**Kick-off: three-axis fiber laser welding workstation**

Our customers make tall sheet-steel enclosures and weld the top frames by hand. Their automation teams want a workstation that welds those seams while the enclosure stands on its trolley. We plan 60 a year. Works cost should stay below 24,000 euros, without laser source and chiller.

**Work**
- Seams lie 1.35 to 1.80 m above the floor, over a width of 750 mm, from 50 to 750 mm in front of the machine's body.
- Trolleys come in from the front or either side, so that floor stays free. The parked head may stand at most 100 mm ahead of the body.
- Payload is 10 kg, head and hoses included. Travel: 250 mm/s level, 125 mm/s vertical.
- Repeatability is ±0.1 mm. Focus height holds within 0.5 mm over the working depth.
- Nothing may drop when power fails.

**Site**
- It stands on at most 1.4 x 1.4 m, stays under 2.8 m in every position and weighs at most 550 kg. Two people roll it into place and level it.
- Supply is 230 V single phase, 32 A; total load 6.5 kW.
- Weld spatter is normal. The optic that catches it must come out without tools.
- The top serves for presetting jigs: M8 threads at 50 mm.

**Laser**
- The source is fixed: 1.5 kW, water cooled, 19 inch, 3 U, 560 mm deep. It must come out without disturbing the axes.
- Its fiber plug is 52 mm across; the fiber may not bend tighter than 100 mm.
- The beam is Class 4. The machine works in a closed room; door switch, chiller flow switch and emergency stops must cut the beam, to ISO 13849-1 PL d.

**Our shop**
We are a sheet-metal and machining shop. The largest mill takes 1.4 x 1.4 m. Two fitters do final assembly, so as much as possible should be built and checked on the bench.

# The design

**Reaching over work that stands on the floor**

The work is tall, comes in on a trolley and may not be boxed in. A portal over it would be stiffest, but its legs would stand in the trolley's lane. I put everything on a cabinet behind the work and reach out over its front edge. The cost is a long cantilever, and most of the sizing follows from that.

The order of axes is X on two posts, a Z column on the X carriage, and a Y arm on the Z carriage. A fixed arm with a travelling head would hang over the lane all the time. So I bolt the Y carriage to the Z carriage and let the whole Y module slide as a ram, with the head on its front end. Drawn back, the head's face stands 44 mm ahead of the cabinet. Run out, the focus is 799 mm ahead.

For Z I do the opposite: the column stands still and its carriage climbs. At the top of its travel the arm's axis is 2,032 mm high. A sliding Z module, 960 mm long with its motor and with the arm at its foot, would then reach about 3.0 m, over the 2.8 m limit.

Each module loses a 205 mm carriage and two 20 mm buffers from its length. Bases of 1,100, 800 and 1,060 mm give strokes of 855 (X), 555 (Z) and 815 mm (Y).

**What the reach costs in stiffness**

At full reach the head hangs 1,034 mm from the middle of the Y carriage. The payload gives 10 x 9.81 x 1.034 = 101 Nm. The ram itself, about 17 kg with its centre some 0.36 m out, adds 60 Nm. I size for 170 Nm.

The ram's module lies on its side, so that gravity bends it across its 140 mm width and not its 74 mm depth. That section has a second moment of area of about 4.7 million mm⁴ in aluminium, so 98 N on a free length of 969 mm bends it by about 0.1 mm. The moment comes out of the blocks sideways: 170 / 0.130 / 2 = 0.65 kN each, small for size 15 blocks. The rail screws are centred on the rail's length. At full reach the outer block ends 7 mm inside the last screw and never hangs on a loose rail end.

The posts are 120 x 120 x 6 tube. Stress is trivial; tilt decides. If one post takes all 170 Nm over its 472 mm, the head sinks 0.07 mm. An 80 x 80 x 4 tube would let it sink 0.34 mm, most of the 0.5 mm allowed. The posts also carry the axis cables up inside.

The column's foot sits in an 8 mm deep pocket in a 16 mm plate. A welded steel stay with a rib holds its back through six M8 screws spread over 300 mm. If the stay's two outer foot screws, 100 mm apart, took the whole moment, each would see 1.7 kN, which an M6 carries.

Tipping is no concern. About the front feet, payload and ram pull with 13 kg·m; the table plate alone holds back with 134 x 0.5 = 67 kg·m.

**Screws, motors and one section used twice**

Belts would be cheaper over these lengths, but they stretch, and on Z a torn belt drops the arm. I take ball screws. The Y screw is 16 mm thick with 952 mm between bearings, and with a root near 13.5 mm it is good for about 2,200 rpm, a fifth below its whirling speed. So I run all screws at 2,000 rpm, although the motors could do 3,000. A lead of 10 mm then gives 333 mm/s on X and Y; a lead of 5 mm would give 167 and miss the 250. On Z, 5 mm is right: 167 mm/s is enough, and lifting about 38 kg takes 38 x 9.81 x 0.005 / (2π x 0.9) = 0.33 Nm. The spring-applied brake holds 1.3 Nm, about four times that.

All three motors are 400 W servos of 1.27 Nm, and only Z has the brake. X gets 718 N of thrust, while about 76 kg accelerated at 2 m/s² needs 152 N. Smaller motors would do on X and Y, but one motor size and one drive type save stock and set-up.

The cost aim also decides the bases. X and Z share one 220 mm wide extrusion, with the same carriages, caps and bearing blocks; Y has a slim one. Milling such sections from solid would turn most of the metal into chips. Rail seats, floor and ends are milled in one clamping, and even the longest base fits our mill. Motor caps and bearing blocks are located by two dowels, one in a hole and one in a slot that points at it, so the distance between the dowels needn't be exact.

**A cabinet that is flat only where it must be**

The frame is welded from 50 x 50 tube, with 50 x 30 sills and 1.5 mm sheet skins. Milling a whole table top would be slow. I weld on 16 pads, face them in one run on the 1,197 mm frame, and lay the 12 mm steel plate on them; twelve take its screws, and four stand under the posts. A 20 mm plate would add 90 kg and take the machine to about 580 kg. The top has a 17 by 14 grid of M8 threads, less one place that a table screw takes. Post feet and caps are faced after welding, both posts to one height.

The source stands on two folded rails behind a side door. The opening is 550 x 508 mm and the source's underside lies 7 mm above the sill, so it slides straight out. Drives and switchgear sit on a backplate that is wired on the bench and goes in through the front service opening.

**Bringing light, gas and cables to a moving head**

The cables of the Z and Y axes run in three drag chains. The chains bend at 63 and 70 mm, too tight for the fiber, so it shares a sleeve with water, gas and head signals, which hangs over two masts with arched saddles of 220 mm radius. At the head the fiber leaves its plug in a fixed arch of 100 mm radius, and a clip on a steel stay takes the sleeve's weight. The table hole is 60 mm and its clamp is split, so the 52 mm plug passes.

In the head a scanner mirror wobbles the beam, a dichroic mirror sends it down, and a 150 mm lens focuses it about 73 mm under the nozzle. The protective glass sits in a drawer with two thumb screws. One O-ring seals the glass in the drawer, another the drawer to the lens block. The head's blocks are milled aluminium, and the rear one is water cooled.

Stop buttons are on the rear wall, the left wall, the pendant and the start station outside the room's door. With the interlock socket they feed a two-channel safety relay, which opens both interlock channels of the source at once and drops two contactors 0.3 s later.

The fitters build each module complete on the bench, then mount X, column and arm in turn, then chains, masts, two monitors on folding arms, and the head. The cables between these units come last.

**Check against the brief**

- Working space: met. The focus covers 855 mm across, heights of 1,311 to 1,866 mm, and from 16 mm behind the front edge to 799 mm ahead.
- Parked head: met, 44 mm. The soft sleeve still hangs in a loop further out, above the nozzle, drawn about 400 mm ahead and 1.87 m high. Its parked shape must be worked out, and the sleeve led higher if it meets incoming work.
- Free lane: met. The head's water and gas fittings sit at the rear end of the right wall, beside the source's water unions, so that their hoses leave toward the rear, more than 1 m behind the front edge. The source's own hoses swing forward to about 0.7 m behind it. From the front recess, the water hoses would lie on the floor up to about 110 mm ahead.
- Speeds: met, 333 and 167 mm/s.
- Payload: to be tested; by the sums above, the Y blocks, posts and foot screws carry it.
- Repeatability and focus height: to be tested. The payload's bend in the ram and the post's tilt use about 0.17 mm; the ram's own sag, the X module's twist, column, plates and blocks add to it and must be summed first.
- Power failure: met, by the Z brake.
- Floor: met for the machine itself, about 1,370 mm from the pendant's cord on the left wall to the folded monitor and 1,336 mm deep with the ram drawn back; the supply lines and the hanging sleeve reach further out. Height: met, about 2,460 mm at the Z chain's loop.
- Mass: met by estimate, 490 kg; to be weighed.
- Rolling and levelling: casters and four screw feet, which lift the wheels 1.5 mm clear. The push is to be tested.
- Supply: met for the 32 A. The rated currents add up to about 30 A: 20 for the source, 8.4 for the drives, 1.5 for controls and fans. The 6.5 kW isn't shown: source 4.5, motors 1.2, 24 V supply and fans 0.28 make 5.98 kW before losses, which must be worked out.
- Spatter glass: met for the drawer. Changing the glass inside it needs a key, so a spare drawer should lie ready.
- Jig threads: met, M8 at 50 mm.
- Source removal: met, the axes stay untouched. The fiber must come off head and masts first, and the monitor leads, which cross the door's upper corner, must be lifted aside. The 52 mm plug doesn't pass the 40 mm sleeve, so the sleeve must be a type that opens lengthwise, which isn't specified yet.
- Fiber bend: met over the saddles, 220 mm. The arch has no margin: it keeps 100 mm only while the fiber lies on the outside of the sleeve, which bends at 86, so its radius must grow. The hanging loops are to be tested at the corners of travel.
- PL d: to be calculated for each stop, door and flow switch, then validated.
- Works cost: not costed; the parts list must be priced against the 24,000 euros. Common motors, the shared section and the faced pads serve it.

The axes are unguarded and rely on the closed room. The drawn-back ram stands 93 mm past the rear wall, at head height on the operator's side. Start and reset on that wall would let someone set the axes going from beside the ram. So they sit with a stop button in a station outside the room's door, which comes loose in the box and plugs into a socket in the rear wall. Only the socket is in the model yet.

Two needs are still missed before release, and the model has neither. At the station, a window that blocks the laser's light must show the whole room; its size and place have to be agreed with the buyer, whose room it is. For setting up inside, the safety circuit must lock the beam off and let the axes creep only while the pendant's enabling switch is held. The drives have a quick stop but no safely limited speed, so how the circuit holds them to a creep has to be worked out.

A weak spot stays open: under the arm, nothing may rise more than 97 mm above the seam. The buyer has to say whether the enclosures keep to that. The head's slots give 20 mm more; beyond that, the head mount must change.

design.py (build123d, millimetres) builds the pieces and their assembly, and ends with product, the parts list, where each made piece names the folder of its shop programs. Part 1 of 6:

FILE: design.py
"""Three-axis fiber laser welding workstation: an X module on two posts, a Z column and a Y ram with the welding head."""

import math
from collections import defaultdict, namedtuple
from contextlib import contextmanager
from dataclasses import dataclass
from functools import cache

from build123d import *


# ---------------------------------------------------------------- sizes: cabinet
CABINET, SKIN, CABINET_Z = 1200, 1.5, 112.5  # square in plan; y = 0 is the fan side
TABLE_Z, TABLE_T = 730, 12
TUBE, SILL_H, TUBE_WALL, TUBE_R = 50, 30, 3, 4  # welded frame
PAD, PAD_T = 36, 10
PAD_PLATE, POST_PLATE = 12, 16  # table pads, post feet and caps are cut from these, and faced after welding
MIDDLE = CABINET / 2
FRAME = CABINET - 2 * SKIN
SPAN = FRAME - 2 * TUBE
RING = (FRAME - TUBE) / 2
SILL_Z = CABINET_Z + SKIN
LEG_Z = SILL_Z + SILL_H
TOP_RAIL_Z = TABLE_Z - TABLE_T - PAD_T - TUBE
SKIN_TOP = TABLE_Z - TABLE_T - 0.5
JAMB_Y = (300, 900)
POST_BEAM_Y = 185
TABLE_SCREWS = [(x, y) for x in (-RING, 0, RING) for y in (MIDDLE - RING, POST_BEAM_Y, JAMB_Y[1], MIDDLE + RING)]
GRID_PITCH, GRID_X, GRID_Y = 50, (-400, 400), (450, 1100)  # M8 grid; the ram reaches out the other way, to tall work beyond the fan side
OPENING_Z, SEAM = (150, TOP_RAIL_Z), 2  # the flanges of door and service panel pass under the top rails
SERVICE_X, SERVICE_SCREW_X, UPRIGHT_HOLE_Z = (-512, 348), (-493, 328), (165, 645)
TONGUE, TONGUE_X = (40, 30, 14), (-388, 223)  # width, height, foot: they hook the service panel behind the skin and stand on the sill
FAN_X, FAN_Z, FAN_HOLES, FAN_BORE, FAN_DEPTH, FAN_FLANGE = (-247, 86), 403, 105, 116, 38, 4
RECESS_X, RECESS_W, RECESS_Z, RECESS_DEPTH, RECESS_T = 466, 160, (152, 614), 50, 2
PANEL_T = 2
PANEL_SCREWS = [(x, z) for x in (-71, 71) for z in (162, 383, 604)]
PORT_Z, PORT_W, PORT_H = 532, 52, 45
PORT_COVER_SCREWS = [(x, PORT_Z + z) for x in (-59, 59) for z in (-59, 59)]
SHUTTER_SCREWS = [(x, PORT_Z + z) for x in (-32, 32) for z in (-28, 28)]
SOCKET_Z, SOCKET_D, SOCKET_HOLES = (328, 383, 438), 20, 21
FITTING_Y, FITTING_Z = (1065, 1095, 1125), 281  # gas and the head's water, at the rear end of the right wall: their hoses stay out of the trolleys' lane
PORTS = [(14, 30, 238), (11, 30, 198), (24, 25, 172)]  # diameter, distance from the middle, height
UNION_Y, UNION_Z, UNION_D, UNION_L, HOSE_D, HOSE_BORE = (1030, 970), 200, 27, 48, 26, 19  # the source's cooling water, in the right wall
DRAINS, DRAIN_D = [(x, y) for x in (-150, 320) for y in (160, MIDDLE, 1000)], 10  # in every bay of the floor
DOOR_Y, DOOR_DEPTH, DOOR_OPEN, HINGE_Z, DOOR_STOP_T = (325, 875), 18, 28, (230, 580), 3
HINGE_AT = (MIDDLE + 5, DOOR_Y[0] + 1)
DOOR_SWING = 180 + 2 * math.degrees(math.atan((HINGE_AT[0] - MIDDLE) / HINGE_AT[1]))  # until it meets the cabinet's corner
LATCH_Y, LATCH_Z, LATCH_SCREWS = 835, 405, (-48, 48)
CAM_RISE, CAM_REACH, CAM_DEPTH = 20, 36, DOOR_DEPTH + DOOR_STOP_T + 0.5  # the cam catches 12 behind the door stop
FOOT_AT, CASTER_AT, CASTER_HOLES = (565, 100), (425, 68), (70, 50)  # from the middle, from the nearer wall
CASTER_PLATE_X, CASTER_PLATE_Y, CASTER_PLATE_T = (372, 586), (8, 122), 10
BUTTON_X, BUTTON_Z = (480, 410, 325, 240, 180), 600  # stop, key, start station's socket, interlock socket and emission lamp on the operator's side
BUTTON_Y, PENDANT_AT = (110, 170, 220), (305, 560)  # stop, emission lamp, pendant socket and pendant on the left wall, at the work's end
MAINS_AT, SWITCH_AT, CONDUIT_AT = (400, 200), (400, 560), (1020, 400)  # y, z in the left and right wall
EARTH_Y, PANEL_EARTH_AT, DOOR_EARTH_AT, EARTH_STUD_L = (470, 170), (-420, 230), (40, 440), 16  # on the left sill, in the service panel and in the door
BUNDLE_HOLE, CABLE_HOLE_D = (-490, 950), 50
BUNDLE_HOLE_D, CLAMP_SCREWS = 60, (84, 40)  # the fiber's plug, 52 across, passes the hole before the clamp's halves go on
SLEEVE_D = 40

# ---------------------------------------------------------------- sizes: inside the cabinet
BACKPLATE_X, BACKPLATE_Z, BACKPLATE_T, BACKPLATE_POST_X = (-460, 295), (154, 655), 2, (-430, 220)
DRIVE_X, DRIVE_Z = (-385, -315, -245), 510
CONTROLLER_AT, PC_AT, FILTER_AT, VALVE_AT, BOARD_AT = (-135, 510), (75, 510), (-372, 270), (255, 215), (130, 290)
VALVE_PORT = 22  # over the backplate, whose flange the hose passes
DUCT_Z, DUCT_X = 385, (-420, 260)
DIN_Z, DIN_X = 270, (-330, 50)
EARTH_BAR_AT, EARTH_WAYS, EARTH_PITCH = (-260, 180), 10, 10
BOARD_L, BOARD_W, BOARD_T, BOARD_STANDOFF = 120, 80, 1.6, 8
BOARD_TERMINAL_X, BOARD_TERMINAL_Y = (-42, -30, -12, 8, 24, 40), 33  # supply, contactors, controller, brake, valve, laser
BOARD_HOLES = [(x, y) for x in (-55, 55) for y in (-35, 35)]
SOURCE_X, SOURCE_L, SOURCE_W, SOURCE_H = 220, 560, 440, 132  # 19 inch rack, 3 U
SOURCE_PORTS = {"earth": -200, "mains": -160, "control": -100, "interlock": -50}  # across its rear
SOURCE_PORT_Z, SOURCE_WATER_Y, SOURCE_WATER_Z = 90, (-60, -20), 40
SOURCE_RAIL_T, SOURCE_RAIL_SCREWS, RACK_HOLES, RACK_HOLE_Z = 3, (-200, 200), 465, (38, 95)
SOURCE_Z = LEG_Z + PAD_T + SOURCE_RAIL_T  # 7 above the door's sill, over which the source slides out

# ---------------------------------------------------------------- sizes: bridge
POST_X, BRIDGE_Y = (-385, 325), 235
POST, POST_WALL, POST_R, POST_L = 120, 6, 12, 472
TABLE_PADS = TABLE_SCREWS + [(x, y) for x in POST_X for y in (POST_BEAM_Y, JAMB_Y[0])]
POST_FOOT, POST_FOOT_T = (205, 145), 15
POST_BOLTS = [(x, y) for x in (-86, 86) for y in (-56, 56)]
POST_CABLE_Y, POST_OUTLET_Z = 8, 1095
POST_VENT_Z = 1104
CAP_X, CAP_W, CAP_T, CAP_BOLT_X = (-120, 200), 220, 15, (-95, 170)  # x runs from the post toward the other post
GUSSET, GUSSET_T, GUSSET_Y = (135, 70), 10, 40
POST_Z = TABLE_Z + POST_FOOT_T
BRIDGE_Z = POST_Z + POST_L + CAP_T
TIE_X, TIE_Z, TIE_W, TIE_T, TIE_LIP, TIE_BOLT_X, TIE_HOLE = (-445, 385), 1176, 150, 3, 34, (-35, 35), (-350, 395)
TIE_BOLT_Z, TIE_HOLE_D, TIE_ACCESS_D = TIE_Z - 21, 60, 18


# ---------------------------------------------------------------- sizes: linear modules
@dataclass(frozen=True)
class Module:
    """The section of a linear module: x runs toward the motor, y across, z up from the underside. Its inside is."""

    half: float  # base: half width, side wall and its height
    wall: float
    wall_top: float
    floor: float  # floor under the screw
    floor_half: float
    seat: float  # rail seat: height, inner and outer edge
    seat_in: float
    seat_out: float
    ledge: float  # sensor ledge, and the sensors' line
    sensor_y: float
    void: tuple
    rail_y: float
    rail: tuple  # width, height, counterbore depth, screw, screw length
    block: tuple  # height over the seat, width, length, holes across and along, screw, screw length, distance from the middle
    axis: float  # height of the ball screw
    screw_d: float
    nut: tuple  # DIN 69051: body, flange, flats, hole circle, screw, length
    bearing: tuple  # bore, outside, width, inner ring's shoulder
    shaft_end: float
    stock_half: float  # half width of nut block and bearing blocks
    stock_screw: int
    stock_screw_y: float
    stock_dowel_x: float
    retainer: tuple  # side, hole square, screw
    deck_t: float  # carriage: deck, ears and their height
    ear_in: float
    ear_out: float
    top: float
    ear_screw: int
    ear_screw_x: tuple
    dowel: tuple  # diameter, distance from the middle
    cover: tuple  # half width, lip, shoulder, half width of the crown, crown, wall
    end_screw: int
    end_thread: float  # its depth in the base, which stops short of the rail's last screw
    end_screws: tuple
    cap_holes: tuple  # tapped through the idle cap, for what it carries
    cap_dowel: tuple  # locates the motor cap on the base's end
    buffer: tuple  # diameter, distance from the middle, stud

    rail_edge = property(lambda m: m.rail_y + m.rail[0] / 2)
    slot_z = property(lambda m: m.ledge + 4)
    deck_edge = property(lambda m: m.half - m.wall - 1)
    block_edge = property(lambda m: m.rail_y + m.block[1] / 2)
    neck = property(lambda m: m.wall_top + 2)
    deck = property(lambda m: m.seat + m.block[0])
    deck_top = property(lambda m: m.deck + m.deck_t)
    deck_mid = property(lambda m: m.deck + m.deck_t / 2)
    ear_y = property(lambda m: (m.ear_in + m.ear_out) / 2)
    stock_l = property(lambda m: 2 * m.bearing[2] + 6)
    cap_top = property(lambda m: m.cover[4] - m.cover[5])


WIDE = Module(half=110, wall=5, wall_top=70, floor=14, floor_half=40, seat=34, seat_in=52, seat_out=84, ledge=28, sensor_y=96,
              void=((46, 5), (86, 5), (86, 22), (57, 22), (46, 11)), rail_y=68, rail=(20, 17.5, 8.5, 5, 20), block=(30, 44, 77.5, 32, 36, 5, 16, 60),
              axis=40, screw_d=20, nut=(36, 58, 44, 47, 6, 54), bearing=(15, 32, 9, 20.4), shaft_end=12, stock_half=35, stock_screw=6, stock_screw_y=26, stock_dowel_x=8,
              retainer=(44, 32, 4), deck_t=16, ear_in=98, ear_out=116, top=105, ear_screw=8, ear_screw_x=(-90, 90), dowel=(6, 60),
              cover=(96, 83, 91, 60, 100, 3), end_screw=5, end_thread=14, end_screws=((98, 14), (68, 28)), cap_holes=((45, 18), (45, 52)), cap_dowel=(79, 28), buffer=(20, 50, 6))
SLIM = Module(half=70, wall=4, wall_top=52, floor=10, floor_half=29, seat=24, seat_in=36, seat_out=56, ledge=14, sensor_y=61,
              void=((35, 4), (53, 4), (53, 14), (40, 14), (35, 9)), rail_y=46, rail=(15, 15, 5.3, 4, 16), block=(28, 34, 61.4, 26, 26, 4, 12, 65),
              axis=31, screw_d=16, nut=(28, 48, 40, 38, 5, 47), bearing=(12, 28, 8, 17.1), shaft_end=10, stock_half=28, stock_screw=5, stock_screw_y=21, stock_dowel_x=7,
              retainer=(36, 26, 3), deck_t=12, ear_in=64, ear_out=76, top=78, ear_screw=5, ear_screw_x=(-80, 0, 80), dowel=(4, 40),
              cover=(62, 65.5, 70, 38, 74, 2.5), end_screw=4, end_thread=13, end_screws=((62, 7), (44, 19)), cap_holes=((22, 18), (22, 46)), cap_dowel=(52, 19), buffer=(15, 42, 4))
CARRIAGE_L, END_CAP_T, BUFFER_L, RAIL_PITCH, RAIL_MARGIN = 205, 10, 20, 60, 10
NUT_BLOCK_L, NUT_FLANGE_T, RETAINER_T, SHOULDER_H, RAIL_PLAY, SLOT_W = 40, 10, 5, 3, 0.5, 5
NUT_X = -15  # from the carriage's middle: the nut's flange stays clear of the fixed bearing while the buffers give
DOWEL_D, DOWEL_L = 4, 12  # of motor caps and bearing blocks
DOWEL_PRESS = 0.02  # the carriages' through holes are reamed so much under their dowels
DOWEL_TRAVEL = 1  # the slot for a pair's second dowel is so much longer than wide
IDLE_BLOCK_X, FIXED_BLOCK_GAP = 20, 58  # from the idle end, from the motor end
RING_PROUD = 0.2  # the fixed pair stands out of its block, so that the retainer clamps the rings
NUT_PLAY = 0.4  # the ball nut finds the screw's line before its flange is tightened
MOTOR, MOTOR_SPIGOT, MOTOR_CIRCLE, MOTOR_SHAFT, MOTOR_SHAFT_L = 60, 50, 70, 14, 30  # 400 W servo flange
MOTOR_L, BRAKE_L, MOTOR_NM, MOTOR_PEAK_NM, SCREW_EFFICIENCY = 110, 30, 1.27, 3.8, 0.9
COUPLING_D, COUPLING_L = 32, 40
SENSOR, FLAG_T, FLAG_DROP, FLAG_TOE, FLAG_SETTING = (23, 8, 8), 1.5, 34.5, 14, 2
SIDE_GROOVES, UNDER_GROOVES = (24, 42, 56), (38, 44, 50, 56)


@dataclass(frozen=True)
class Slide:
    module: Module
    length: float  # of the base, between the end caps
    lead: float
    carriage: float  # middle of the carriage from the idle end, as drawn
    slot: tuple  # sensor slot in the side wall

    first = property(lambda a: BUFFER_L + CARRIAGE_L / 2)
    last = property(lambda a: a.length - a.first)
    rail_l = property(lambda a: a.length - 2 * RAIL_MARGIN)
    hole_count = property(lambda a: math.ceil(a.rail_l / RAIL_PITCH))  # a rail ends half a pitch at most beyond its last screw
    rail_holes = property(lambda a: [a.length / 2 + RAIL_PITCH * (k - (a.hole_count - 1) / 2) for k in range(a.hole_count)])
    stocks = property(lambda a: (IDLE_BLOCK_X + a.module.stock_l / 2, a.length - FIXED_BLOCK_GAP - a.module.stock_l / 2))
    sensors = property(lambda a: [x + CARRIAGE_L / 2 + FLAG_T - FLAG_TOE for x in (a.first + 4, a.first + 52, a.last + 2)])  # limit, home, limit; a limit trips 7 to 9 before its buffer


X_AXIS = Slide(WIDE, 1100, 10, 485, (95, 1015))
Z_AXIS = Slide(WIDE, 800, 5, 385, (95, 715))
Y_AXIS = Slide(SLIM, 1060, 10, 265, (200, 1030))
X_START, MOUNT_Y = -640, 96
CARRIAGE_X = X_START + X_AXIS.carriage

# ---------------------------------------------------------------- sizes: column, arm, masts, chains
PLATE_T, COLUMN_SINK, COLUMN_OFFSET = 16, 8, -17
SLOT_RELIEF_D, SLOT_RELIEF_DEPTH = 10, 8  # behind the adapter's narrow dowel slot, for the cutter's shank
PLATE_Z = BRIDGE_Z + WIDE.top + PLATE_T  # top of the column plate
COLUMN_X = CARRIAGE_X + COLUMN_OFFSET  # underside of the Z module
COLUMN_Z = PLATE_Z - COLUMN_SINK + END_CAP_T
ARM_Z = COLUMN_Z + Z_AXIS.carriage
ADAPTER_X = COLUMN_X + WIDE.top + PLATE_T  # outer face of the arm adapter
ARM_X = ADAPTER_X + SLIM.top
ARM_Y = BRIDGE_Y - Y_AXIS.carriage
STAY_T, STAY_W, STAY_H, STAY_BOLTS = 12, 140, 425, [(x, y) for x in (75, 225, 375) for y in (-30, 30)]
RIB_W, RIB_HOLE_D, RIB_HOLE_X, RIB_HOLE_Z, RIB_HOLE_PITCH = (68, 48), 28, 26, 77, 63
STAY_FOOT_SCREWS = [(-STAY_T / 2, -50), (-STAY_T / 2, 50), (-STAY_T - 50, 0)]  # from the column's back
MAST_D, MAST_WALL, MAST_FLANGE, MAST_FLANGE_T = 34, 4.5, 56, 6
MAST_HOLES = [(x, y) for x in (-21, 21) for y in (-21, 21)]
TALL_MAST_AT, TALL_MAST_L, SHORT_MAST_AT, SHORT_MAST_L, SHORT_SADDLE_TURN = (-218, 168), 868, (-566, 840), 845, 6
STEM_L, STEM_SPIGOT = 110, 40
SADDLE_R, SADDLE_ANGLE, SADDLE_BED_ANGLE, SADDLE_W, SADDLE_T, SADDLE_SIDE = 220, 30, 15, 50, 3, 45
SADDLE_BOLT_R, SADDLE_BOLT_ANGLES = 229, (27, 9, -9, -27)  # the sleeve lies on these cross bolts
Chain = namedtuple("Chain", "width height radius pitch")
BIG_CHAIN, SMALL_CHAIN = Chain(75, 34, 63, 38), Chain(66, 26, 70, 33)
CHAIN_CHEEK, CHAIN_PIN, CHAIN_END_T, CHAIN_END_X, CHAIN_SCREW_X, CHAIN_SCREW_Y = 5, 8, 1.5, (-40, -19), -29, 20  # x from the last pivot
CHAIN_LOCK = 4  # the end brackets' second studs, in the middle of the outer links
X_CHAIN_AT, X_CHAIN_RUNS = (206, 400), (442, 328)  # middle of the loop; lengths of the two runs
Z_CHAIN_AT, Z_CHAIN_RUNS = (432, 2235), (480, 198)
Y_CHAIN_LOOP, Y_CHAIN_RUNS = 111, (810, 250)
LEAD_LOOP = (520, 1900)  # y, z of the open loop in which the Y axis's leads turn from the Z chain into the Y chain
X_CHAIN_Z = TIE_Z + BIG_CHAIN.height / 2 + BIG_CHAIN.radius
Z_CHAIN_X = COLUMN_X + BIG_CHAIN.height / 2 + BIG_CHAIN.radius
BRACKET_T, CARRIAGE_SIDE_HOLES, CARRIAGE_SIDE_Z = 3, (-26, 26), 89
CARRIAGE_CLIP_HOLES, CARRIAGE_CLIP_Z = (-5, 5), 78  # spare, for a cable clip or an outside flag
GUIDE_Y, GUIDE_Z, GUIDE_BOLT_X = (312, 478), (1690, 2090), (400, 650)
TOWER_T, TOWER_BOLT_Y, TOWER_BOLT_Z = 5, (235, 305), 91
TOWER_TOP = Z_CHAIN_AT[1] - Z_CHAIN_RUNS[1] - ARM_Z + 18  # it ends beside the chain's locked last link, under every link that bends
TRAY_X, TRAY_Y, TRAY_T, TRAY_LIP = (-30, 52), (60, 985), 3, 17
SPACER, SPACER_Y = (44, 30, 10), (75, 510, 900)
TRAY_Z = ARM_Z + SLIM.half + SPACER[2]
Y_CHAIN_X = sum(TRAY_X) / 2
Y_CHAIN_Z = TRAY_Z + TRAY_T + SMALL_CHAIN.height / 2 + SMALL_CHAIN.radius
SHELF_Z = Y_CHAIN_Z + SMALL_CHAIN.radius - SMALL_CHAIN.height / 2
SHELF_W, SHELF_Y, SHELF_DROP = 100, (296, 402), (58, 18)

# ---------------------------------------------------------------- sizes: welding head, from the beam's outlet in its body
HEAD_AT = (-56, -126, 1736)
HEAD_X, HEAD_H, HEAD_WALL = (-27, 81), 108, 6
BEZEL_Y, BODY_Y, REAR_Y, HEAD_PLATE_Y, HEAD_MOUNT_Y = (-60, -50), (-50, 30), (30, 64), (64, 74), (74, 86)
BAY_DEPTH, CHAMBER_Y, CHAMBER_Z, CHAMBER_R = 22, -22, (31, 77), 9
FIBER_X, MIRROR_Z = 60, 54
DISPLAY_X, DISPLAY_Z, DISPLAY = 24, 58, 76
BEZEL_SCREW_X, BEZEL_LIP = (-5, 59), 9
HEAD_SCREWS = [(x, z) for x in (-19, 73) for z in (22, 99)]
HEAD_WIRE_HOLE, HEAD_LEAD_AT, REAR_POCKET = (30, 19), (24, 47), ((-11, 66), (10, 80), 22)
WATER_X, WATER_Y, WATER_Z = (-8, 10), 45, 90
HEAD_MOUNT_SCREWS = [(x, z) for x in (-40, 91) for z in (3, 34)]
HEAD_SLOTS = [(x, z, rise) for (x, z), rise in zip(HEAD_MOUNT_SCREWS, (20, 30) * 2)]  # the head can be set 20 lower
DRIVER_HOLES = [(x, z) for x in (-8, 62) for z in (19, 89)]
SCANNER_D, SCANNER_COLLAR, SCANNER_PIN_X = 22, (28, 4), -15
COMBINER_T, HOLDER, HOLDER_LIP, HOLDER_GAP, HOLDER_SCREW, HOLDER_PIN = 3, (40, 49, 9), 2, 22, 7, 15
PIN_D, PIN_L = 3, 8  # dowels of scanner and combiner holder
LENS_BLOCK, LENS_BLOCK_H = (54, 60), 25
LENS_SCREWS = [(x, y) for x in (-21, 21) for y in (-24, 24)]
GLASS_D, GLASS_T, GLASS_RING_T, GLASS_THREAD_L = 30, 5, 3.5, 4.5
DRAWER_W, DRAWER_H, DRAWER_END, DRAWER_PLAY, DRAWER_BORE, DRAWER_SCREWS = 38, 12, 22, 0.1, 24, [(-12, -18), (12, -18)]
DRAWER_FLANGE, GLASS_SEAT = (4, 23), 8.7  # the seat is measured from the drawer's underside
LEAD_IN, LEAD_IN_ANGLE = 1, 30  # on the drawer's nose and over its slot
SEAL_CORD, GLASS_SEAL, DRAWER_SEAL, SEAL_GAP, GROOVE_W = 1.5, 25, 30, 1.2, 2  # O-rings by their bore, squeezed by a fifth
APERTURE, FOCUS_THREAD, NOZZLE_THREAD, NOZZLE_THREAD_L, TIP_THREAD, GAS_Z = 26, 33, 27, 8.5, 22, -16  # fine threads, pitch 1
COLLIMATOR_D, COLLIMATOR_L, COLLIMATOR_SPIGOT, COLLIMATOR_BORE, SPIGOT_L = 38, 74, 32, 20, 14
CAMERA_SPIGOT, QBH_SPIGOT, QBH_SPIGOT_L, QBH_SCREW_Z = 28, 24, 45, 38
COLLIMATION, FOCAL_LENGTH, COLLIMATOR_SEAT = 100, 150, 2  # a beam 16 across; its focus lies about 73 under the tip, within the gas jet's core
FIBER_END, QUARTZ_L = COLLIMATOR_SEAT + COLLIMATION - COLLIMATOR_L, 22  # in the plug, from the top of the collimator tube
BOOT_Z, BOOT_ANGLE, FIBER_D, FIBER_R, ARCH_TURN = 106, 21, 10, 100, 145  # the fiber arches from the plug's boot to the left and back
SLEEVE_R = FIBER_R - (SLEEVE_D - FIBER_D) / 2 + 1  # the fiber lies on the outside of the sleeve's bend
CLIP_ANGLE, CLIP_D, CLIP_W, CLIP_SCREW = 55, 44, 15, 32
SLEEVE_STAY_T, SLEEVE_STAY_X, SLEEVE_STAY_FOOT, SLEEVE_STAY_SCREWS = 4, (23, 51), 25, [(30, 17), (44, 17)]
NOZZLE_D, NOZZLE_L, TIP_D, TIP_L, TIP_BORE = 34, 29, 27, 11, 16
OUTLET_DROP = 2 * LENS_BLOCK_H + NOZZLE_L + TIP_L
HEAD_HOSE_R, GAS_HOSE_AT = 30, (-86, 78)  # bends of the water and gas tubes; x, y at which the gas tube comes down beside the mount
LAMP_AT = (36, 58)  # y, z on the rear block's left face

# ---------------------------------------------------------------- sizes: monitors
MONITOR_POST_AT, MONITOR_POST, MONITOR_POST_L = (572, 550), 40, 538
MONITOR_FOOT, MONITOR_FOOT_T = (56, 90), 10
MONITOR_FOOT_HOLES = [(x, y) for x in (-17, 17) for y in (-33, 33)]
MONITOR_ARMS = {"touch": (1147, 68, 182), "camera": (931, 88, 125)}  # height of the hinge, directions of link and forearm
ARM_SWINGS = {"touch": ((-176, 40), (-180, 58), (-10, 118)), "camera": ((-196, 20), (-176, 120), (-74, 144))}  # shoulder, elbow and wrist, as far as they are free
ARM_LINK, ARM_FOREARM, ARM_HINGE_GAP, ARM_BOLT_Z, VESA = 200, 160, 18, 72, 75

# ---------------------------------------------------------------- finishes and materials
CREAM, ZINC, BLACKENED = "#e2dfcd paint", "zinc steel", "blackened steel"
SILVER, RED, DARK = (f"{dye} anodised aluminium" for dye in ("#dcdcda", "#8f1530", "#202024"))
STEEL, SHEET, GALVANISED = "mild steel S235", "steel DC01", "galvanised steel DX51D"
ALUMINIUM, PROFILE = "aluminium 6061-T6", "aluminium 6063-T6"

# ---------------------------------------------------------------- metric screws: pitch, clearance hole, counterbore
PITCH = {3: 0.5, 4: 0.7, 5: 0.8, 6: 1, 8: 1.25, 12: 1.75, 16: 2}
CLEARANCE = {3: 3.4, 4: 4.5, 5: 5.5, 6: 6.6, 8: 9, 12: 13.5, 16: 17.5}
TAP_DRILL = {3: 2.5, 4: 3.3, 5: 4.2, 6: 5, 8: 6.8, 12: 10.2, 16: 14}
COUNTERBORE = {3: 6.5, 4: 8, 5: 10, 6: 11, 8: 15}
CLINCH_HOLE = {3: 4.2, 4: 5.4, 5: 6.4, 6: 8.7}  # for a self-clinching standoff (M3) or nut
RIVET_NUT_HOLE = 7
EDGE_BREAK = 0.4  # laser-cut edges are chamfered on the mill, tumbled or brushed, before any coat
RIGHT, BACK, UP = Vector(1, 0, 0), Vector(0, 1, 0), Vector(0, 0, 1)
LEFT, FRONT, DOWN = -RIGHT, -BACK, -UP
CUT = Mode.SUBTRACT


# ================================================================ parts list
pieces = {}


def listed(name, entry):
    def register(make):
        pieces[name] = entry
        make = cache(make)
        make.piece = name
        return make

    return register


def made(name, material, finish, **more):
    return listed(name, {"folder": name.lower().replace(" ", "_"), "material": material, "finish": finish, **more})


def bought(name, sold_as, finish, grams=None, **more):
    return listed(name, {"bought": sold_as, "finish": finish, **({"grams": grams} if grams else {}), **more})


def thread(d, start, way, length, male=False, pitch=None):
    return {"male": male, "d": d, "pitch": pitch or PITCH[d], "from": list(start), "to": list(Vector(start) + way * length)}


# ================================================================ features, used inside BuildPart
def frame(origin, x=RIGHT, z=UP):
    return Plane(origin, x, z).location


def facing(point, way):
    return Plane(point, z_dir=way).location


def on(z, points):
    return [(x, y, z) for x, y in points]


def square(across, along=None):
    return [(x * across / 2, y * (along or across) / 2) for x in (-1, 1) for y in (-1, 1)]


def both_sides(points):
    return [(side * a, b) for a, b in points for side in (-1, 1)]


def mirrored(half):
    """A closed outline from its right half."""
    return [*half, *((-a, b) for a, b in reversed(half) if a)]


def block(xs, ys, zs, mode=Mode.ADD):
    with Locations((min(xs), min(ys), min(zs))):
        Box(abs(xs[1] - xs[0]), abs(ys[1] - ys[0]), abs(zs[1] - zs[0]), align=Align.MIN, mode=mode)


def rounded(xs, ys, r, plane=Plane.XY):
    with BuildSketch(plane) as outline:
        with Locations((sum(xs) / 2, sum(ys) / 2)):
            RectangleRounded(abs(xs[1] - xs[0]), abs(ys[1] - ys[0]), r)
    return outline.sketch


def slab(xs, ys, depth, r, plane=Plane.XY, mode=Mode.ADD):
    """A rectangle with round corners, extruded from a plane."""
    extrude(rounded(xs, ys, r, plane), depth, dir=plane.z_dir, mode=mode)


def prism(points, depth, plane=Plane.XY, mode=Mode.ADD, r=0):
    with BuildSketch(plane) as outline:
        Polygon(*points, align=None)
        if r:
            fillet(outline.vertices(), r)
    extrude(outline.sketch, depth, dir=plane.z_dir, mode=mode)


def slots(points, length, width, angle, depth, plane=Plane.XY):
    with BuildSketch(plane) as outline:
        with Locations(*points):
            SlotOverall(length, width, rotation=angle)
    extrude(outline.sketch, depth, dir=plane.z_dir, mode=CUT)


def turned(profile, mode=Mode.ADD):
    """A profile of (radius, height), revolved about z."""
    with BuildSketch(Plane.XZ) as outline:
        Polygon(*profile, align=None)
    revolve(outline.sketch.faces(), Axis.Z, mode=mode)


def rods(points, way, d, length, mode=Mode.ADD):
    with Locations(*[facing(p, way) for p in points]):
        Cylinder(d / 2, length, align=(Align.CENTER, Align.CENTER, Align.MIN), mode=mode)


def hexagon(z, flats, height):
    with BuildSketch(Plane.XY.offset(z)) as outline:
        RegularPolygon(flats / 2, 6, major_radius=False)
    extrude(outline.sketch, height)


def holes(points, way, d, depth):
    rods(points, way, d, depth, CUT)


def lead_in(points, way, d, size=0.5):
    with Locations(*[facing(p, way) for p in points]):
        Cone(d / 2 + size, d / 2, size, align=(Align.CENTER, Align.CENTER, Align.MIN), mode=CUT)


def bore(point, way, d, depth):
    holes([point], way, d, depth)
    lead_in([point], way, d)


def dowel_seats(pair, way, d, depth):
    """A reamed hole locates; a slot of the same width, H7, points at it and stops the turn, whatever the two dowels' distance."""
    hole, slot = map(Vector, pair)
    holes([hole], way, d, depth)
    slots([(0, 0)], d + DOWEL_TRAVEL, d, 0, depth, Plane(slot, slot - hole, way))


def tapped(points, way, size, depth):
    """Blind threads, with the core hole three pitches deeper."""
    holes(points, way, TAP_DRILL[size], depth + 3 * PITCH[size])
    holes(points, way, size, depth)


def counterbored(points, way, size, depth, sink):
    holes(points, way, CLEARANCE[size], depth)
    holes(points, way, COUNTERBORE[size], sink)


def countersunk(points, way, size, depth):
    """For ISO 10642 heads, 2.24 d across."""
    holes(points, way, CLEARANCE[size], depth)
    lead_in(points, way, CLEARANCE[size], (2.24 * size - CLEARANCE[size]) / 2)


def flange(start, end, out, t, height, up=1):
    """A right-angle bend of inner radius t at the edge start-end of a sheet that lies from z = 0 to t. The height is measured outside."""
    start, end = Vector(*start), Vector(*end)
    plane = Plane(start + UP * (t if up < 0 else 0), out, out.cross(UP * up))
    with BuildSketch(plane) as section:
        with Locations((0, 2 * t)):
            Circle(2 * t)
            Circle(t, mode=CUT)
        Rectangle(2 * t, 2 * t, align=Align.MIN, mode=Mode.INTERSECT)
        with Locations((t, 2 * t)):
            Rectangle(t, height - 2 * t, align=Align.MIN)
    extrude(section.sketch, (end - start).length, dir=(end - start).normalized())


def box_tube(width, height, wall, r, length, plane):
    with BuildSketch(plane) as section:
        RectangleRounded(width, height, r)
        RectangleRounded(width - 2 * wall, height - 2 * wall, r - wall, mode=CUT)
    extrude(section.sketch, length, dir=plane.z_dir)


# ================================================================ standard parts
SCREW_NAMES = {"ISO4762": "Cap screw", "ISO7380": "Button screw", "ISO10642": "Countersunk screw", "ISO7045": "Pan screw", "ISO4026": "Set screw"}
CAP, BUTTON, SUNK, PAN, GRUB = SCREW_NAMES
CAP_HEAD = {3: (5.5, 2.5), 4: (7, 3), 5: (8.5, 4), 6: (10, 5), 8: (13, 6), 12: (18, 10)}  # head, key
PAN_HEAD = {3: (5.6, 2.4), 4: (8, 3.1), 5: (9.5, 3.7)}


@cache
def make_screw(standard, d, length):
    r, tip = d / 2, 0.1 * d
    head, key = CAP_HEAD[d]
    if standard == CAP:
        crown, top = [(r, 0), (head / 2, 0), (head / 2, 0.9 * d), (head / 2 - tip, d)], d
    elif standard == BUTTON:
        crown, top, key = [(r, 0), (0.95 * d, 0), (0.95 * d, 0.08 * d), (0.75 * d, 0.36 * d), (0.4 * d, 0.55 * d)], 0.55 * d, 0.62 * d
    elif standard == PAN:
        head, top = PAN_HEAD[d]
        crown, key = [(r, 0), (head / 2, 0), (head / 2, 0.45 * top), (0.3 * head, top)], 0.5 * d
    elif standard == SUNK:
        crown, top, key = [(r, -0.62 * d), (1.12 * d, 0)], 0, 0.62 * d
    else:
        crown, top, key = [(r, 0)], 0, 0.5 * d
    with BuildPart() as screw:
        turned([(0, -length), (r - tip, -length), (r, tip - length), *crown, (0, top)])
        with BuildSketch(Plane.XY.offset(top)):
            RegularPolygon(key / 2, 6, major_radius=False)
        extrude(amount=-0.4 * d, mode=CUT)
    return screw.part


def ring(inside, outside, height):
    with BuildPart() as part:
        rods([(0, 0, 0)], UP, outside, height)
        holes([(0, 0, 0)], UP, inside, height)
    return part.part


def nut(d, flats, height):
    with BuildPart() as part:
        hexagon(0, flats, height)
        holes([(0, 0, 0)], UP, d, height)
    return part.part


def dowel(d, length):
    with BuildPart() as pin:
        rods([(0, 0, 0)], UP, d, length)
        chamfer(pin.edges().filter_by(GeomType.CIRCLE), 0.1 * d)
    return pin.part


@bought("Washer M12", "ISO7089 M12", ZINC)
def make_washer_m12():
    return ring(13, 24, 2.5)


FOOT_NUT_H = 14.8


@bought("Foot nut", "ISO4032 M16", ZINC)
def make_foot_nut():
    return nut(16, 24, FOOT_NUT_H)


@bought("Fan nut", "ISO10511 M4", ZINC)
def make_fan_nut():
    with BuildPart() as part:
        hexagon(0, 7, 3.2)
        rods([(0, 0, 3.2)], UP, 6.6, 1.8)
        holes([(0, 0, 0)], UP, 4, 5)
    return part.part


@bought("Saddle nut", "ISO7040 M5", ZINC)
def make_saddle_nut():
    with BuildPart() as part:
        hexagon(0, 8, 4.7)
        rods([(0, 0, 4.7)], UP, 7.2, 1.5)
        holes([(0, 0, 0)], UP, 5, 6.2)
    return part.part


def clinch_nut(size, outside, height):
    with BuildPart() as part:
        shank = CLINCH_HOLE[size] / 2
        turned([(size / 2, -0.9), (shank, -0.9), (shank, 0), (outside / 2, 0), (outside / 2, height), (size / 2, height)])
    return part.part


@bought("Clinch nut M4", "CLINCH M4", ZINC)
def make_clinch_nut_m4():
    return clinch_nut(4, 7.9, 2)


@bought("Clinch nut M5", "CLINCH M5", ZINC)
def make_clinch_nut_m5():
    return clinch_nut(5, 8.7, 2)


@bought("Clinch nut M6", "CLINCH M6", ZINC)
def make_clinch_nut_m6():
    return clinch_nut(6, 11, 4)


@bought("Clinch standoff", f"STANDOFF M3x{BACKPLATE_T + BOARD_STANDOFF}", ZINC)
def make_clinch_standoff():
    return ring(3, CLINCH_HOLE[3], BACKPLATE_T + BOARD_STANDOFF)


@bought("Rivet nut", "knurled blind rivet nut M5 x 12, small head", ZINC, 2, material=STEEL, threads=[thread(5, (0, 0, 0), DOWN, 12)])
def make_rivet_nut():
    with BuildPart() as part:
        r = RIVET_NUT_HOLE / 2
        turned([(2.5, 0), (r + 0.5, 0), (r, -0.5), (r, -12), (2.5, -12)])
    return part.part


@bought("Fitting nut", "ISO4035 M12x1", ZINC)
def make_fitting_nut():
    return nut(12, 18, 6)


@bought("Dowel 6", "ISO2338 6x16", "steel")
def make_dowel_6():
    return dowel(6, 16)


@bought("Dowel 4", f"ISO2338 {DOWEL_D}x{DOWEL_L}", "steel")
def make_dowel_4():
    return dowel(DOWEL_D, DOWEL_L)


@bought("Dowel 3", f"ISO2338 {PIN_D}x{PIN_L}", "steel")
def make_dowel_3():
    return dowel(PIN_D, PIN_L)


@bought("Standoff", "hexagon standoff M3 x 8, male and female", "brass", 1.5,
        threads=[thread(3, (0, 0, 0), DOWN, 6, male=True), thread(3, (0, 0, BOARD_STANDOFF), DOWN, 6)])
def make_standoff():
    with BuildPart() as post:
        hexagon(0, 5.5, BOARD_STANDOFF)
        rods([(0, 0, 0)], DOWN, 3, 6)
        holes([(0, 0, BOARD_STANDOFF)], DOWN, 3, 6)
    return post.part


def grommet(hole, wall):
    with BuildPart() as part:
        r = hole / 2
        turned([(r - 3, -2), (r + 3, -2), (r + 3, 0), (r, 0), (r, wall), (r + 2, wall), (r, wall + 2), (r - 3, wall + 2)])
    return part.part


@bought("Wall grommet", "open grommet for a 30 mm hole in 1.5 mm sheet", "black rubber", 4, material="rubber")
def make_wall_grommet():
    return grommet(30, SKIN)


@bought("Post grommet", "open grommet for a 50 mm hole in a 6 mm wall", "black rubber", 12, material="rubber")
def make_post_grommet():
    return grommet(CABLE_HOLE_D, POST_WALL)


@bought("Table grommet", "open grommet for a 50 mm hole in a 12 mm wall", "black rubber", 16, material="rubber")
def make_table_grommet():
    return grommet(CABLE_HOLE_D, TABLE_T)


@bought("Tie grommet", "open grommet for a 60 mm hole in 3 mm sheet", "black rubber", 12, material="rubber")
def make_tie_grommet():
    return grommet(TIE_HOLE_D, TIE_T)


@bought("Earth stud", "weld stud M6 x 16 with ring terminal, toothed lock washer and nut, left bare for earthing", "zinc steel", 8, material=STEEL)
def make_earth_stud():
    with BuildPart() as stud:
        turned([(0, 0), (4, 0), (4, 3), (6, 3), (6, 4), (3, 4), (3, EARTH_STUD_L), (0, EARTH_STUD_L)])
        hexagon(4, 10, 5)
    return stud.part


# ================================================================ cabinet frame
def frame_tube(length, height):
    """Lies along x about its middle, on z = 0."""
    box_tube(TUBE, height, TUBE_WALL, TUBE_R, length, Plane((-length / 2, 0, height / 2), BACK, RIGHT))


@made("Long sill", STEEL, CREAM)
def make_long_sill():
    with BuildPart() as sill:
        frame_tube(FRAME, SILL_H)
    return sill.part


@made("Side sill", STEEL, CREAM)
def make_side_sill():
    with BuildPart() as sill:
        frame_tube(SPAN, SILL_H)
        holes([(side * (MIDDLE - FOOT_AT[1]), RING - FOOT_AT[0], 0) for side in (-1, 1)], UP, CLEARANCE[16], SILL_H)  # the feet's stems rise through
    return sill.part


@made("Cross sill", STEEL, CREAM)
def make_cross_sill():
    with BuildPart() as sill:
        frame_tube(SPAN, SILL_H)
    return sill.part


@made("Long top rail", STEEL, CREAM)
def make_long_top_rail():
    with BuildPart() as rail:
        frame_tube(FRAME, TUBE)
    return rail.part


@made("Short top rail", STEEL, CREAM)
def make_short_top_rail():
    with BuildPart() as rail:
        frame_tube(SPAN, TUBE)
    return rail.part


@made("Leg", STEEL, CREAM)
def make_leg():
    with BuildPart() as leg:
        box_tube(TUBE, TUBE, TUBE_WALL, TUBE_R, TOP_RAIL_Z - LEG_Z, Plane.XY)
    return leg.part


@made("Upright", STEEL, CREAM)
def make_upright():
    with BuildPart() as upright:
        box_tube(TUBE, TUBE, TUBE_WALL, TUBE_R, TOP_RAIL_Z - LEG_Z, Plane.XY)
        for z in UPRIGHT_HOLE_Z:
            bore((0, -TUBE / 2, z - LEG_Z), BACK, RIVET_NUT_HOLE, TUBE_WALL)
    return upright.part


def tapped_pad(width):
    with BuildPart() as pad:
        slab((-PAD / 2, PAD / 2), (-width / 2, width / 2), PAD_T, 4)
        holes([(0, 0, 0)], UP, 8, PAD_T)
    return pad.part


@made("Table pad", STEEL, CREAM)
def make_table_pad():
    return tapped_pad(PAD)


@made("Rail pad", STEEL, CREAM)
def make_rail_pad():
    return tapped_pad(TUBE - 2 * TUBE_R - 2)


@made("Caster plate", STEEL, CREAM)
def make_caster_plate():
    """x runs outward, y from the caster's middle; turned over, it serves the other hand."""
    with BuildPart() as plate:
        slab(CASTER_PLATE_X, [y - CASTER_AT[1] for y in CASTER_PLATE_Y], CASTER_PLATE_T, 3)
        holes([(CASTER_AT[0] + x, y, 0) for x, y in square(*CASTER_HOLES)], UP, 8, CASTER_PLATE_T)
        holes([(FOOT_AT[0], FOOT_AT[1] - CASTER_AT[1], 0)], UP, 16, CASTER_PLATE_T)
    return plate.part


@made("Door stop", STEEL, CREAM)
def make_door_stop():
    with BuildPart() as stop:
        slab((0, 16), (-60, 60), DOOR_STOP_T, 1)
    return stop.part


# ================================================================ cabinet skins: each lies flat, with y as its height and its outside on top
def vent_slots(middle, rows=(210, 310), count=16):
    slots([(middle + 16 * (k - (count - 1) / 2), z) for k in range(count) for z in rows], 80, 6, 90, SKIN)


@made("Floor sheet", SHEET, CREAM)
def make_floor_sheet():
    with BuildPart() as floor:
        a, x, y = FRAME / 2, CASTER_PLATE_X[0] - 1, MIDDLE - CASTER_PLATE_Y[1] - 1
        prism(mirrored([(x, -a), (x, -y), (a, -y), (a, y), (x, y), (x, a)]), SKIN)
        holes([(u, v - MIDDLE, 0) for u, v in DRAINS], UP, DRAIN_D, SKIN)
    return floor.part


@made("Front skin", SHEET, CREAM)
def make_front_skin():
    with BuildPart() as skin:
        block((-MIDDLE, MIDDLE), (CABINET_Z, SKIN_TOP), (0, SKIN))
        slab(SERVICE_X, OPENING_Z, SKIN, 2, mode=CUT)
        slab((RECESS_X - RECESS_W / 2, RECESS_X + RECESS_W / 2), RECESS_Z, SKIN, 1, mode=CUT)
    return skin.part


@made("Rear skin", SHEET, CREAM)
def make_rear_skin():
    with BuildPart() as skin:
        block((-MIDDLE, MIDDLE), (CABINET_Z, SKIN_TOP), (0, SKIN))
        holes([(-x, BUTTON_Z, 0) for x in BUTTON_X], UP, 22.5, SKIN)  # IEC 60947-5-1 D22
        vent_slots(0)
    return skin.part


@made("Left skin", SHEET, CREAM)
def make_left_skin():
    with BuildPart() as skin:
        block((-FRAME / 2, FRAME / 2), (CABINET_Z, SKIN_TOP), (0, SKIN))
        holes([(MIDDLE - MAINS_AT[0], MAINS_AT[1], 0)], UP, 25.5, SKIN)
        holes([(MIDDLE - SWITCH_AT[0], SWITCH_AT[1], 0)] + [(MIDDLE - y, BUTTON_Z, 0) for y in BUTTON_Y], UP, 22.5, SKIN)  # IEC 60947-5-1 D22
        vent_slots(0)
    return skin.part


@made("Right skin", SHEET, CREAM)
def make_right_skin():
    with BuildPart() as skin:
        block((-FRAME / 2, FRAME / 2), (CABINET_Z, SKIN_TOP), (0, SKIN))
        slab([y - MIDDLE for y in DOOR_Y], OPENING_Z, SKIN, 1, mode=CUT)
        holes([(CONDUIT_AT[0] - MIDDLE, CONDUIT_AT[1], 0)], UP, 30, SKIN)
        holes([(y - MIDDLE, UNION_Z, 0) for y in UNION_Y], UP, UNION_D + 0.5, SKIN)
        holes([(y - MIDDLE, FITTING_Z, 0) for y in FITTING_Y], UP, 12.2, SKIN)
    return skin.part


@made("Service panel", SHEET, CREAM)
def make_service_panel():
    with BuildPart() as panel:
        low, high, t = OPENING_Z[0] + SEAM, OPENING_Z[1] - SEAM, SKIN
        slab((SERVICE_X[0] + SEAM, SERVICE_X[1] - SEAM), (low, high), t, 2)
        for edge, out, between in ((low, FRONT, TONGUE_X), (high, BACK, SERVICE_SCREW_X)):  # stiffening flanges
            root, left, right = edge - out.Y * 2 * t, between[0] + 30, between[1] - 30
            block((left - t, right + t), (root - out.Y * t, edge), (0, t), CUT)
            block((left, right), (root - out.Y * t, root), (0, t))
            flange((left, root), (right, root), out, t, 15, up=-1)
        holes([(x, UPRIGHT_HOLE_Z[1], 0) for x in SERVICE_SCREW_X], UP, CLEARANCE[5], t)
        holes([(x, FAN_Z, 0) for x in FAN_X], UP, FAN_BORE, t)
        holes([(x + a, FAN_Z + b, 0) for x in FAN_X for a, b in square(FAN_HOLES)], UP, CLEARANCE[4], t)
    return panel.part


@made("Panel tongue", SHEET, CREAM)
def make_panel_tongue():
    with BuildPart() as tongue:
        half, root = TONGUE[0] / 2, 2 * SKIN
        block((-half, half), (root, TONGUE[1]), (0, SKIN))
        fillet(tongue.edges().filter_by(Axis.Z).group_by(Axis.Y)[-1], 3)
        flange((-half, root), (half, root), FRONT, SKIN, TONGUE[2], up=-1)
    return tongue.part


def tray(xs, ys, t, depth, up):
    """A sheet with four flanges; xs and ys are outside sizes."""
    (x0, x1), (y0, y1), bend = xs, ys, 2 * t
    block((x0 + bend, x1 - bend), (y0 + bend, y1 - bend), (0, t))
    for x, out in ((x0 + bend, LEFT), (x1 - bend, RIGHT)):
        flange((x, y0 + bend), (x, y1 - bend), out, t, depth, up)
    for y, out in ((y0 + bend, FRONT), (y1 - bend, BACK)):
        flange((x0 + bend, y), (x1 - bend, y), out, t, depth, up)


@made("Recess box", SHEET, CREAM)
def make_recess_box():
    with BuildPart() as box:
        t = RECESS_T
        tray((-RECESS_W / 2 - t, RECESS_W / 2 + t), (RECESS_Z[0] - t, RECESS_Z[1] + t), t, RECESS_DEPTH + t - SKIN, 1)
        slab((-64, 64), (RECESS_Z[0] + 6, RECESS_Z[1] - 14), t, 4, mode=CUT)
        holes(on(0, PANEL_SCREWS), UP, CLINCH_HOLE[4], t)
    return box.part

@made("Connector panel", SHEET, CREAM)
def make_connector_panel():
    with BuildPart() as panel:
        t = PANEL_T
        slab((-RECESS_W / 2 + 3, RECESS_W / 2 - 3), (RECESS_Z[0] + 3, RECESS_Z[1] - 3), t, 2)
        slab((-48, 48), (PORT_Z - 44, PORT_Z + 44), t, 4, mode=CUT)
        holes(on(0, PANEL_SCREWS), UP, CLEARANCE[4], t)
        holes(on(0, PORT_COVER_SCREWS), UP, CLINCH_HOLE[4], t)
        holes([(0, z, 0) for z in SOCKET_Z], UP, SOCKET_D, t)
        holes([(a, z + b, 0) for z in SOCKET_Z for a, b in square(SOCKET_HOLES)], UP, 2.8, t)
        for d, x, z in PORTS:
            holes([(-x, z, 0), (x, z, 0)], UP, d, t)
    return panel.part


@made("Port cover", SHEET, CREAM)
def make_port_cover():
    with BuildPart() as cover:
        slab((-66, 66), (PORT_Z - 66, PORT_Z + 66), PANEL_T, 2)
        slab((-PORT_W / 2, PORT_W / 2), (PORT_Z - PORT_H / 2, PORT_Z + PORT_H / 2), PANEL_T, 1, mode=CUT)
        holes(on(0, PORT_COVER_SCREWS + SHUTTER_SCREWS), UP, CLEARANCE[4], PANEL_T)
    return cover.part


@made("Port shutter", SHEET, CREAM)
def make_port_shutter():
    with BuildPart() as shutter:
        slab((-42, 42), (PORT_Z - 38, PORT_Z + 38), PANEL_T, 3)
        slab((-PORT_W / 2 + 17, PORT_W / 2), (PORT_Z - PORT_H / 2, PORT_Z + PORT_H / 2), PANEL_T, 1, mode=CUT)
        holes(on(0, SHUTTER_SCREWS), UP, CLINCH_HOLE[4], PANEL_T)
    return shutter.part


@made("Door", SHEET, CREAM)
def make_door():
    """x runs from the hinge line."""
    with BuildPart() as door:
        tray((DOOR_Y[0] + SEAM - HINGE_AT[1], DOOR_Y[1] - SEAM - HINGE_AT[1]), (OPENING_Z[0] + SEAM, OPENING_Z[1] - SEAM), SKIN, DOOR_DEPTH, -1)
        slots([(LATCH_Y - HINGE_AT[1], LATCH_Z)], 80, 24, 90, SKIN)
        holes([(LATCH_Y - HINGE_AT[1], LATCH_Z + k, 0) for k in LATCH_SCREWS], UP, CLEARANCE[4], SKIN)
    return door.part


@made("Table plate", STEEL, "#3a3a40 phosphated steel")
def make_table_plate():
    with BuildPart() as table:
        slab((-MIDDLE, MIDDLE), (0, CABINET), TABLE_T, 2)
        countersunk(on(TABLE_T, TABLE_SCREWS), DOWN, 8, TABLE_T)
        holes([(x + a, BRIDGE_Y + b, 0) for x in POST_X for a, b in POST_BOLTS], UP, 12, TABLE_T)
        holes([(x, BRIDGE_Y + POST_CABLE_Y, 0) for x in POST_X], UP, CABLE_HOLE_D, TABLE_T)
        holes([(*BUNDLE_HOLE, 0)], UP, BUNDLE_HOLE_D, TABLE_T)
        holes([(BUNDLE_HOLE[0] + a, BUNDLE_HOLE[1] + b, 0) for a, b in square(*CLAMP_SCREWS)], UP, 5, TABLE_T)
        holes([(SHORT_MAST_AT[0] + a, SHORT_MAST_AT[1] + b, 0) for a, b in MAST_HOLES], UP, 5, TABLE_T)
        holes([(MONITOR_POST_AT[0] + a, MONITOR_POST_AT[1] + b, 0) for a, b in MONITOR_FOOT_HOLES], UP, 6, TABLE_T)
        holes([(x, y, 0) for x in range(GRID_X[0], GRID_X[1] + 1, GRID_PITCH) for y in range(GRID_Y[0], GRID_Y[1] + 1, GRID_PITCH)], UP, 8, TABLE_T)
    return table.part


# ================================================================ cabinet fittings
CASTER, LEVELLING_FOOT, FAN = "heavy swivel caster 75 mm, 250 kg", "levelling foot M16, 95 mm, 1000 kg", "axial fan 120 x 38, 230 V 20 W"
HINGE, LATCH = "weld-on lift-off hinge 10 x 60", "flush swing-handle latch 112 x 30 with key and settable cam, locked by its folded handle"
CASTER_TRAIL, CASTER_AXLE = 26, -65


@bought("Caster top", CASTER, ZINC, 180)
def make_caster_top():
    with BuildPart() as top:
        slab((-45, 45), (-35, 35), 3, 8, Plane.XY.offset(-3))
        rods([(0, 0, -3)], DOWN, 60, 9)
        holes(on(0, square(*CASTER_HOLES)), DOWN, CLEARANCE[8], 3)
    return top.part


@bought("Caster fork", CASTER, ZINC, 260)
def make_caster_fork():
    with BuildPart() as fork:
        rods([(0, 0, -12)], DOWN, 62, 8)
        for y in (-17, 20):
            prism([(-24, -20), (24, -20), (CASTER_TRAIL + 10, CASTER_AXLE - 9), (CASTER_TRAIL - 9, CASTER_AXLE - 9)], 3, Plane.XZ.offset(-y))
        rods([(CASTER_TRAIL, -24, CASTER_AXLE)], BACK, 10, 48)
    return fork.part


@bought("Caster wheel", CASTER, "black plastic", 160)
def make_caster_wheel():
    with BuildPart() as wheel:
        rods([(CASTER_TRAIL, -16, CASTER_AXLE)], BACK, 75, 32)
        fillet(wheel.edges().filter_by(GeomType.CIRCLE), 6)
        holes([(CASTER_TRAIL, -16, CASTER_AXLE)], BACK, 10, 32)
    return wheel.part


@bought("Levelling foot", LEVELLING_FOOT, ZINC, 620, threads=[thread(16, (0, 0, 135), DOWN, 80, male=True)])
def make_levelling_foot():
    with BuildPart() as foot:
        turned([(0, 13), (46, 13), (46, 18), (30, 31), (13, 38), (13, 42), (8, 42), (8, 134), (7, 135), (0, 135)])
        hexagon(42, 22, 12)
    return foot.part


@bought("Foot pad", LEVELLING_FOOT, "#e8703a plastic", 90)
def make_foot_pad():
    with BuildPart() as pad:
        turned([(0, 0), (47.5, 0), (47.5, 10), (46, 13), (0, 13)])
    return pad.part


@bought("Fan frame", FAN, "black plastic", 380)
def make_fan_frame():
    with BuildPart() as fan:
        rods([(0, 0, 0)], DOWN, 119.5, FAN_DEPTH)
        for z in (-FAN_FLANGE, -FAN_DEPTH):
            slab((-60, 60), (-60, 60), FAN_FLANGE, 6, Plane.XY.offset(z))
        holes([(0, 0, 0)], DOWN, FAN_BORE, FAN_DEPTH)
        holes(on(0, square(FAN_HOLES)), DOWN, 4.3, FAN_DEPTH)
        block((-59, 59), (-3, 3), (-FAN_DEPTH, 3 - FAN_DEPTH))
        block((-3, 3), (-59, 59), (-FAN_DEPTH, 3 - FAN_DEPTH))
        rods([(0, 0, -FAN_DEPTH)], UP, 50, 5)
    return fan.part


@bought("Fan rotor", FAN, "#26262a plastic", 140)
def make_fan_rotor():
    with BuildPart() as rotor:
        rods([(0, 0, -33)], UP, 48, 30)
        with Locations(*[Rot(0, 0, 72 * k) * Pos(37, 0, -18) * Rot(35, 0, 0) for k in range(5)]):
            Box(34, 36, 1.5)
    return rotor.part


@bought("Fan guard", "wire finger guard for a 120 mm fan", "chrome", 45)
def make_fan_guard():
    with BuildPart() as guard:
        with BuildSketch(Plane.XZ):
            with Locations(*[(r, 3.4) for r in range(22, 58, 7)]):
                Circle(0.9)
        revolve(axis=Axis.Z)
        rods([(0, 0, 2)], UP, 32, 1.6)
        with Locations(Rot(0, 0, 45), Rot(0, 0, 135)):
            Box(FAN_HOLES * math.sqrt(2) - 6, 1.8, 3, align=(Align.CENTER, Align.CENTER, Align.MIN))
        rods(on(0, square(FAN_HOLES)), UP, 9, 3)
        holes(on(0, square(FAN_HOLES)), UP, CLEARANCE[4], 3)
    return guard.part


@bought("Hinge pin leaf", HINGE, CREAM, 30, material=STEEL)
def make_hinge_pin_leaf():
    with BuildPart() as leaf:
        rods([(0, 0, 0)], DOWN, 9.6, 30)
        block((-5, -2), (-16, -1.5), (-30, 0))
        rods([(0, 0, 0)], UP, 6, 20)
    return leaf.part


@bought("Hinge socket leaf", HINGE, CREAM, 25, material=STEEL)
def make_hinge_socket_leaf():
    with BuildPart() as leaf:
        rods([(0, 0, 0)], UP, 9.6, 30)
        block((-5, -2), (1.5, 16), (0, 30))
        holes([(0, 0, 0)], UP, 6.1, 22)
    return leaf.part


@bought("Door latch", LATCH, "black plastic", 110, threads=[thread(4, (0, k, 0), UP, 6) for k in LATCH_SCREWS])
def make_door_latch():
    with BuildPart() as latch:
        slab((-15, 15), (-56, 56), 7, 14)
        slab((-11.8, 11.8), (-39.8, 39.8), 10, 11.7, Plane.XY.offset(-10))
        slab((-9, 9), (-24, 48), 2, 6, Plane.XY.offset(7))
        rods([(0, -38, 7)], UP, 16, 2)
        holes([(0, k, 0) for k in LATCH_SCREWS], UP, 4, 6)
    return latch.part


@bought("Latch cam", LATCH, ZINC, 30)
def make_latch_cam():
    """Hangs down, clear of the stop; a quarter turn brings it behind."""
    with BuildPart() as cam:
        rods([(0, 0, -10)], DOWN, 14, CAM_DEPTH - 10)
        slab((-8, 8), (-CAM_REACH, 8), 3, 6, Plane.XY.offset(-CAM_DEPTH - 3))
    return cam.part


@bought("Bulkhead fitting", "bulkhead push-in fitting for 6 mm tube, M12 x 1", "chrome", 22, threads=[thread(12, (0, 0, 0), DOWN, 16, True, 1)])
def make_bulkhead_fitting():
    with BuildPart() as fitting:
        hexagon(0, 17, 6)
        rods([(0, 0, -16)], UP, 12, 32)
        holes([(0, 0, -16)], UP, 6.2, 32)
    return fitting.part


@bought("Hose union", f"bulkhead union M{UNION_D} x 1.5, barbed at both ends for {HOSE_BORE} mm hose, 16 bar, with two hose clips", "brass", 190, material="brass",
        threads=[thread(UNION_D, (0, 0, 0), DOWN, 14, True, 1.5)])
def make_hose_union():
    with BuildPart() as union:
        r, bore_r = HOSE_BORE / 2, HOSE_BORE / 2 - 2.5
        barbs = [p for z in range(UNION_L - 24, UNION_L, 8) for p in ((r - 0.5, z), (r + 0.5, z), (r - 0.5, z + 8))]
        barbs = list(dict.fromkeys(barbs))
        turned([(bore_r, -UNION_L), *((a, -z) for a, z in reversed(barbs)), (r - 0.5, -14), (UNION_D / 2, -14), (UNION_D / 2, 8), (r - 0.5, 8), *barbs, (bore_r, UNION_L)])
        hexagon(0, 36, 8)
        holes([(0, 0, 0)], UP, 2 * bore_r, 8)
    return union.part


@bought("Union nut", f"locknut M{UNION_D} x 1.5", "brass", 35, material="brass", threads=[thread(UNION_D, (0, 0, 0), UP, 8, pitch=1.5)])
def make_union_nut():
    return nut(UNION_D, 36, 8)


@bought("Mains gland", "cable gland M25 x 1.5", "light grey plastic", 20, threads=[thread(25, (0, 0, 0), DOWN, 10, True, 1.5)])
def make_mains_gland():
    with BuildPart() as gland:
        hexagon(0, 32, 6)
        turned([(0, -10), (12.5, -10), (12.5, 8), (15, 8), (15, 22), (11, 28), (0, 28)])
        holes([(0, 0, -10)], UP, 14.2, 38)
    return gland.part


@bought("Gland nut", "locknut M25 x 1.5 for a cable gland", "light grey plastic", 5, threads=[thread(25, (0, 0, 0), UP, 6, pitch=1.5)])
def make_gland_nut():
    return nut(25, 32, 6)


def panel_button(profile):
    with BuildPart() as button:
        turned([(0, -34), (11, -34), (11, 0), (15, 0), *profile])
    return button.part


BUTTON_THREAD = [thread(22, (0, 0, 0), DOWN, 12, True, 1)]


@bought("Stop button", "emergency stop button D22, two break contacts 24 V 2 A", "#d01818 plastic", 60, threads=BUTTON_THREAD)
def make_stop_button():
    return panel_button([(15, 8), (10, 10), (10, 18), (20, 20), (20, 27), (12, 32), (0, 33)])


@bought("Key switch", "key switch D22, two make contacts 24 V 2 A", "chrome", 60, threads=BUTTON_THREAD)
def make_key_switch():
    return panel_button([(15, 6), (11, 8), (11, 18), (0, 18)])


@bought("Station socket", "panel socket D22, nineteen poles 24 V 2 A, for the start station outside the room's door", "chrome", 35, threads=BUTTON_THREAD)
def make_station_socket():
    return panel_socket()
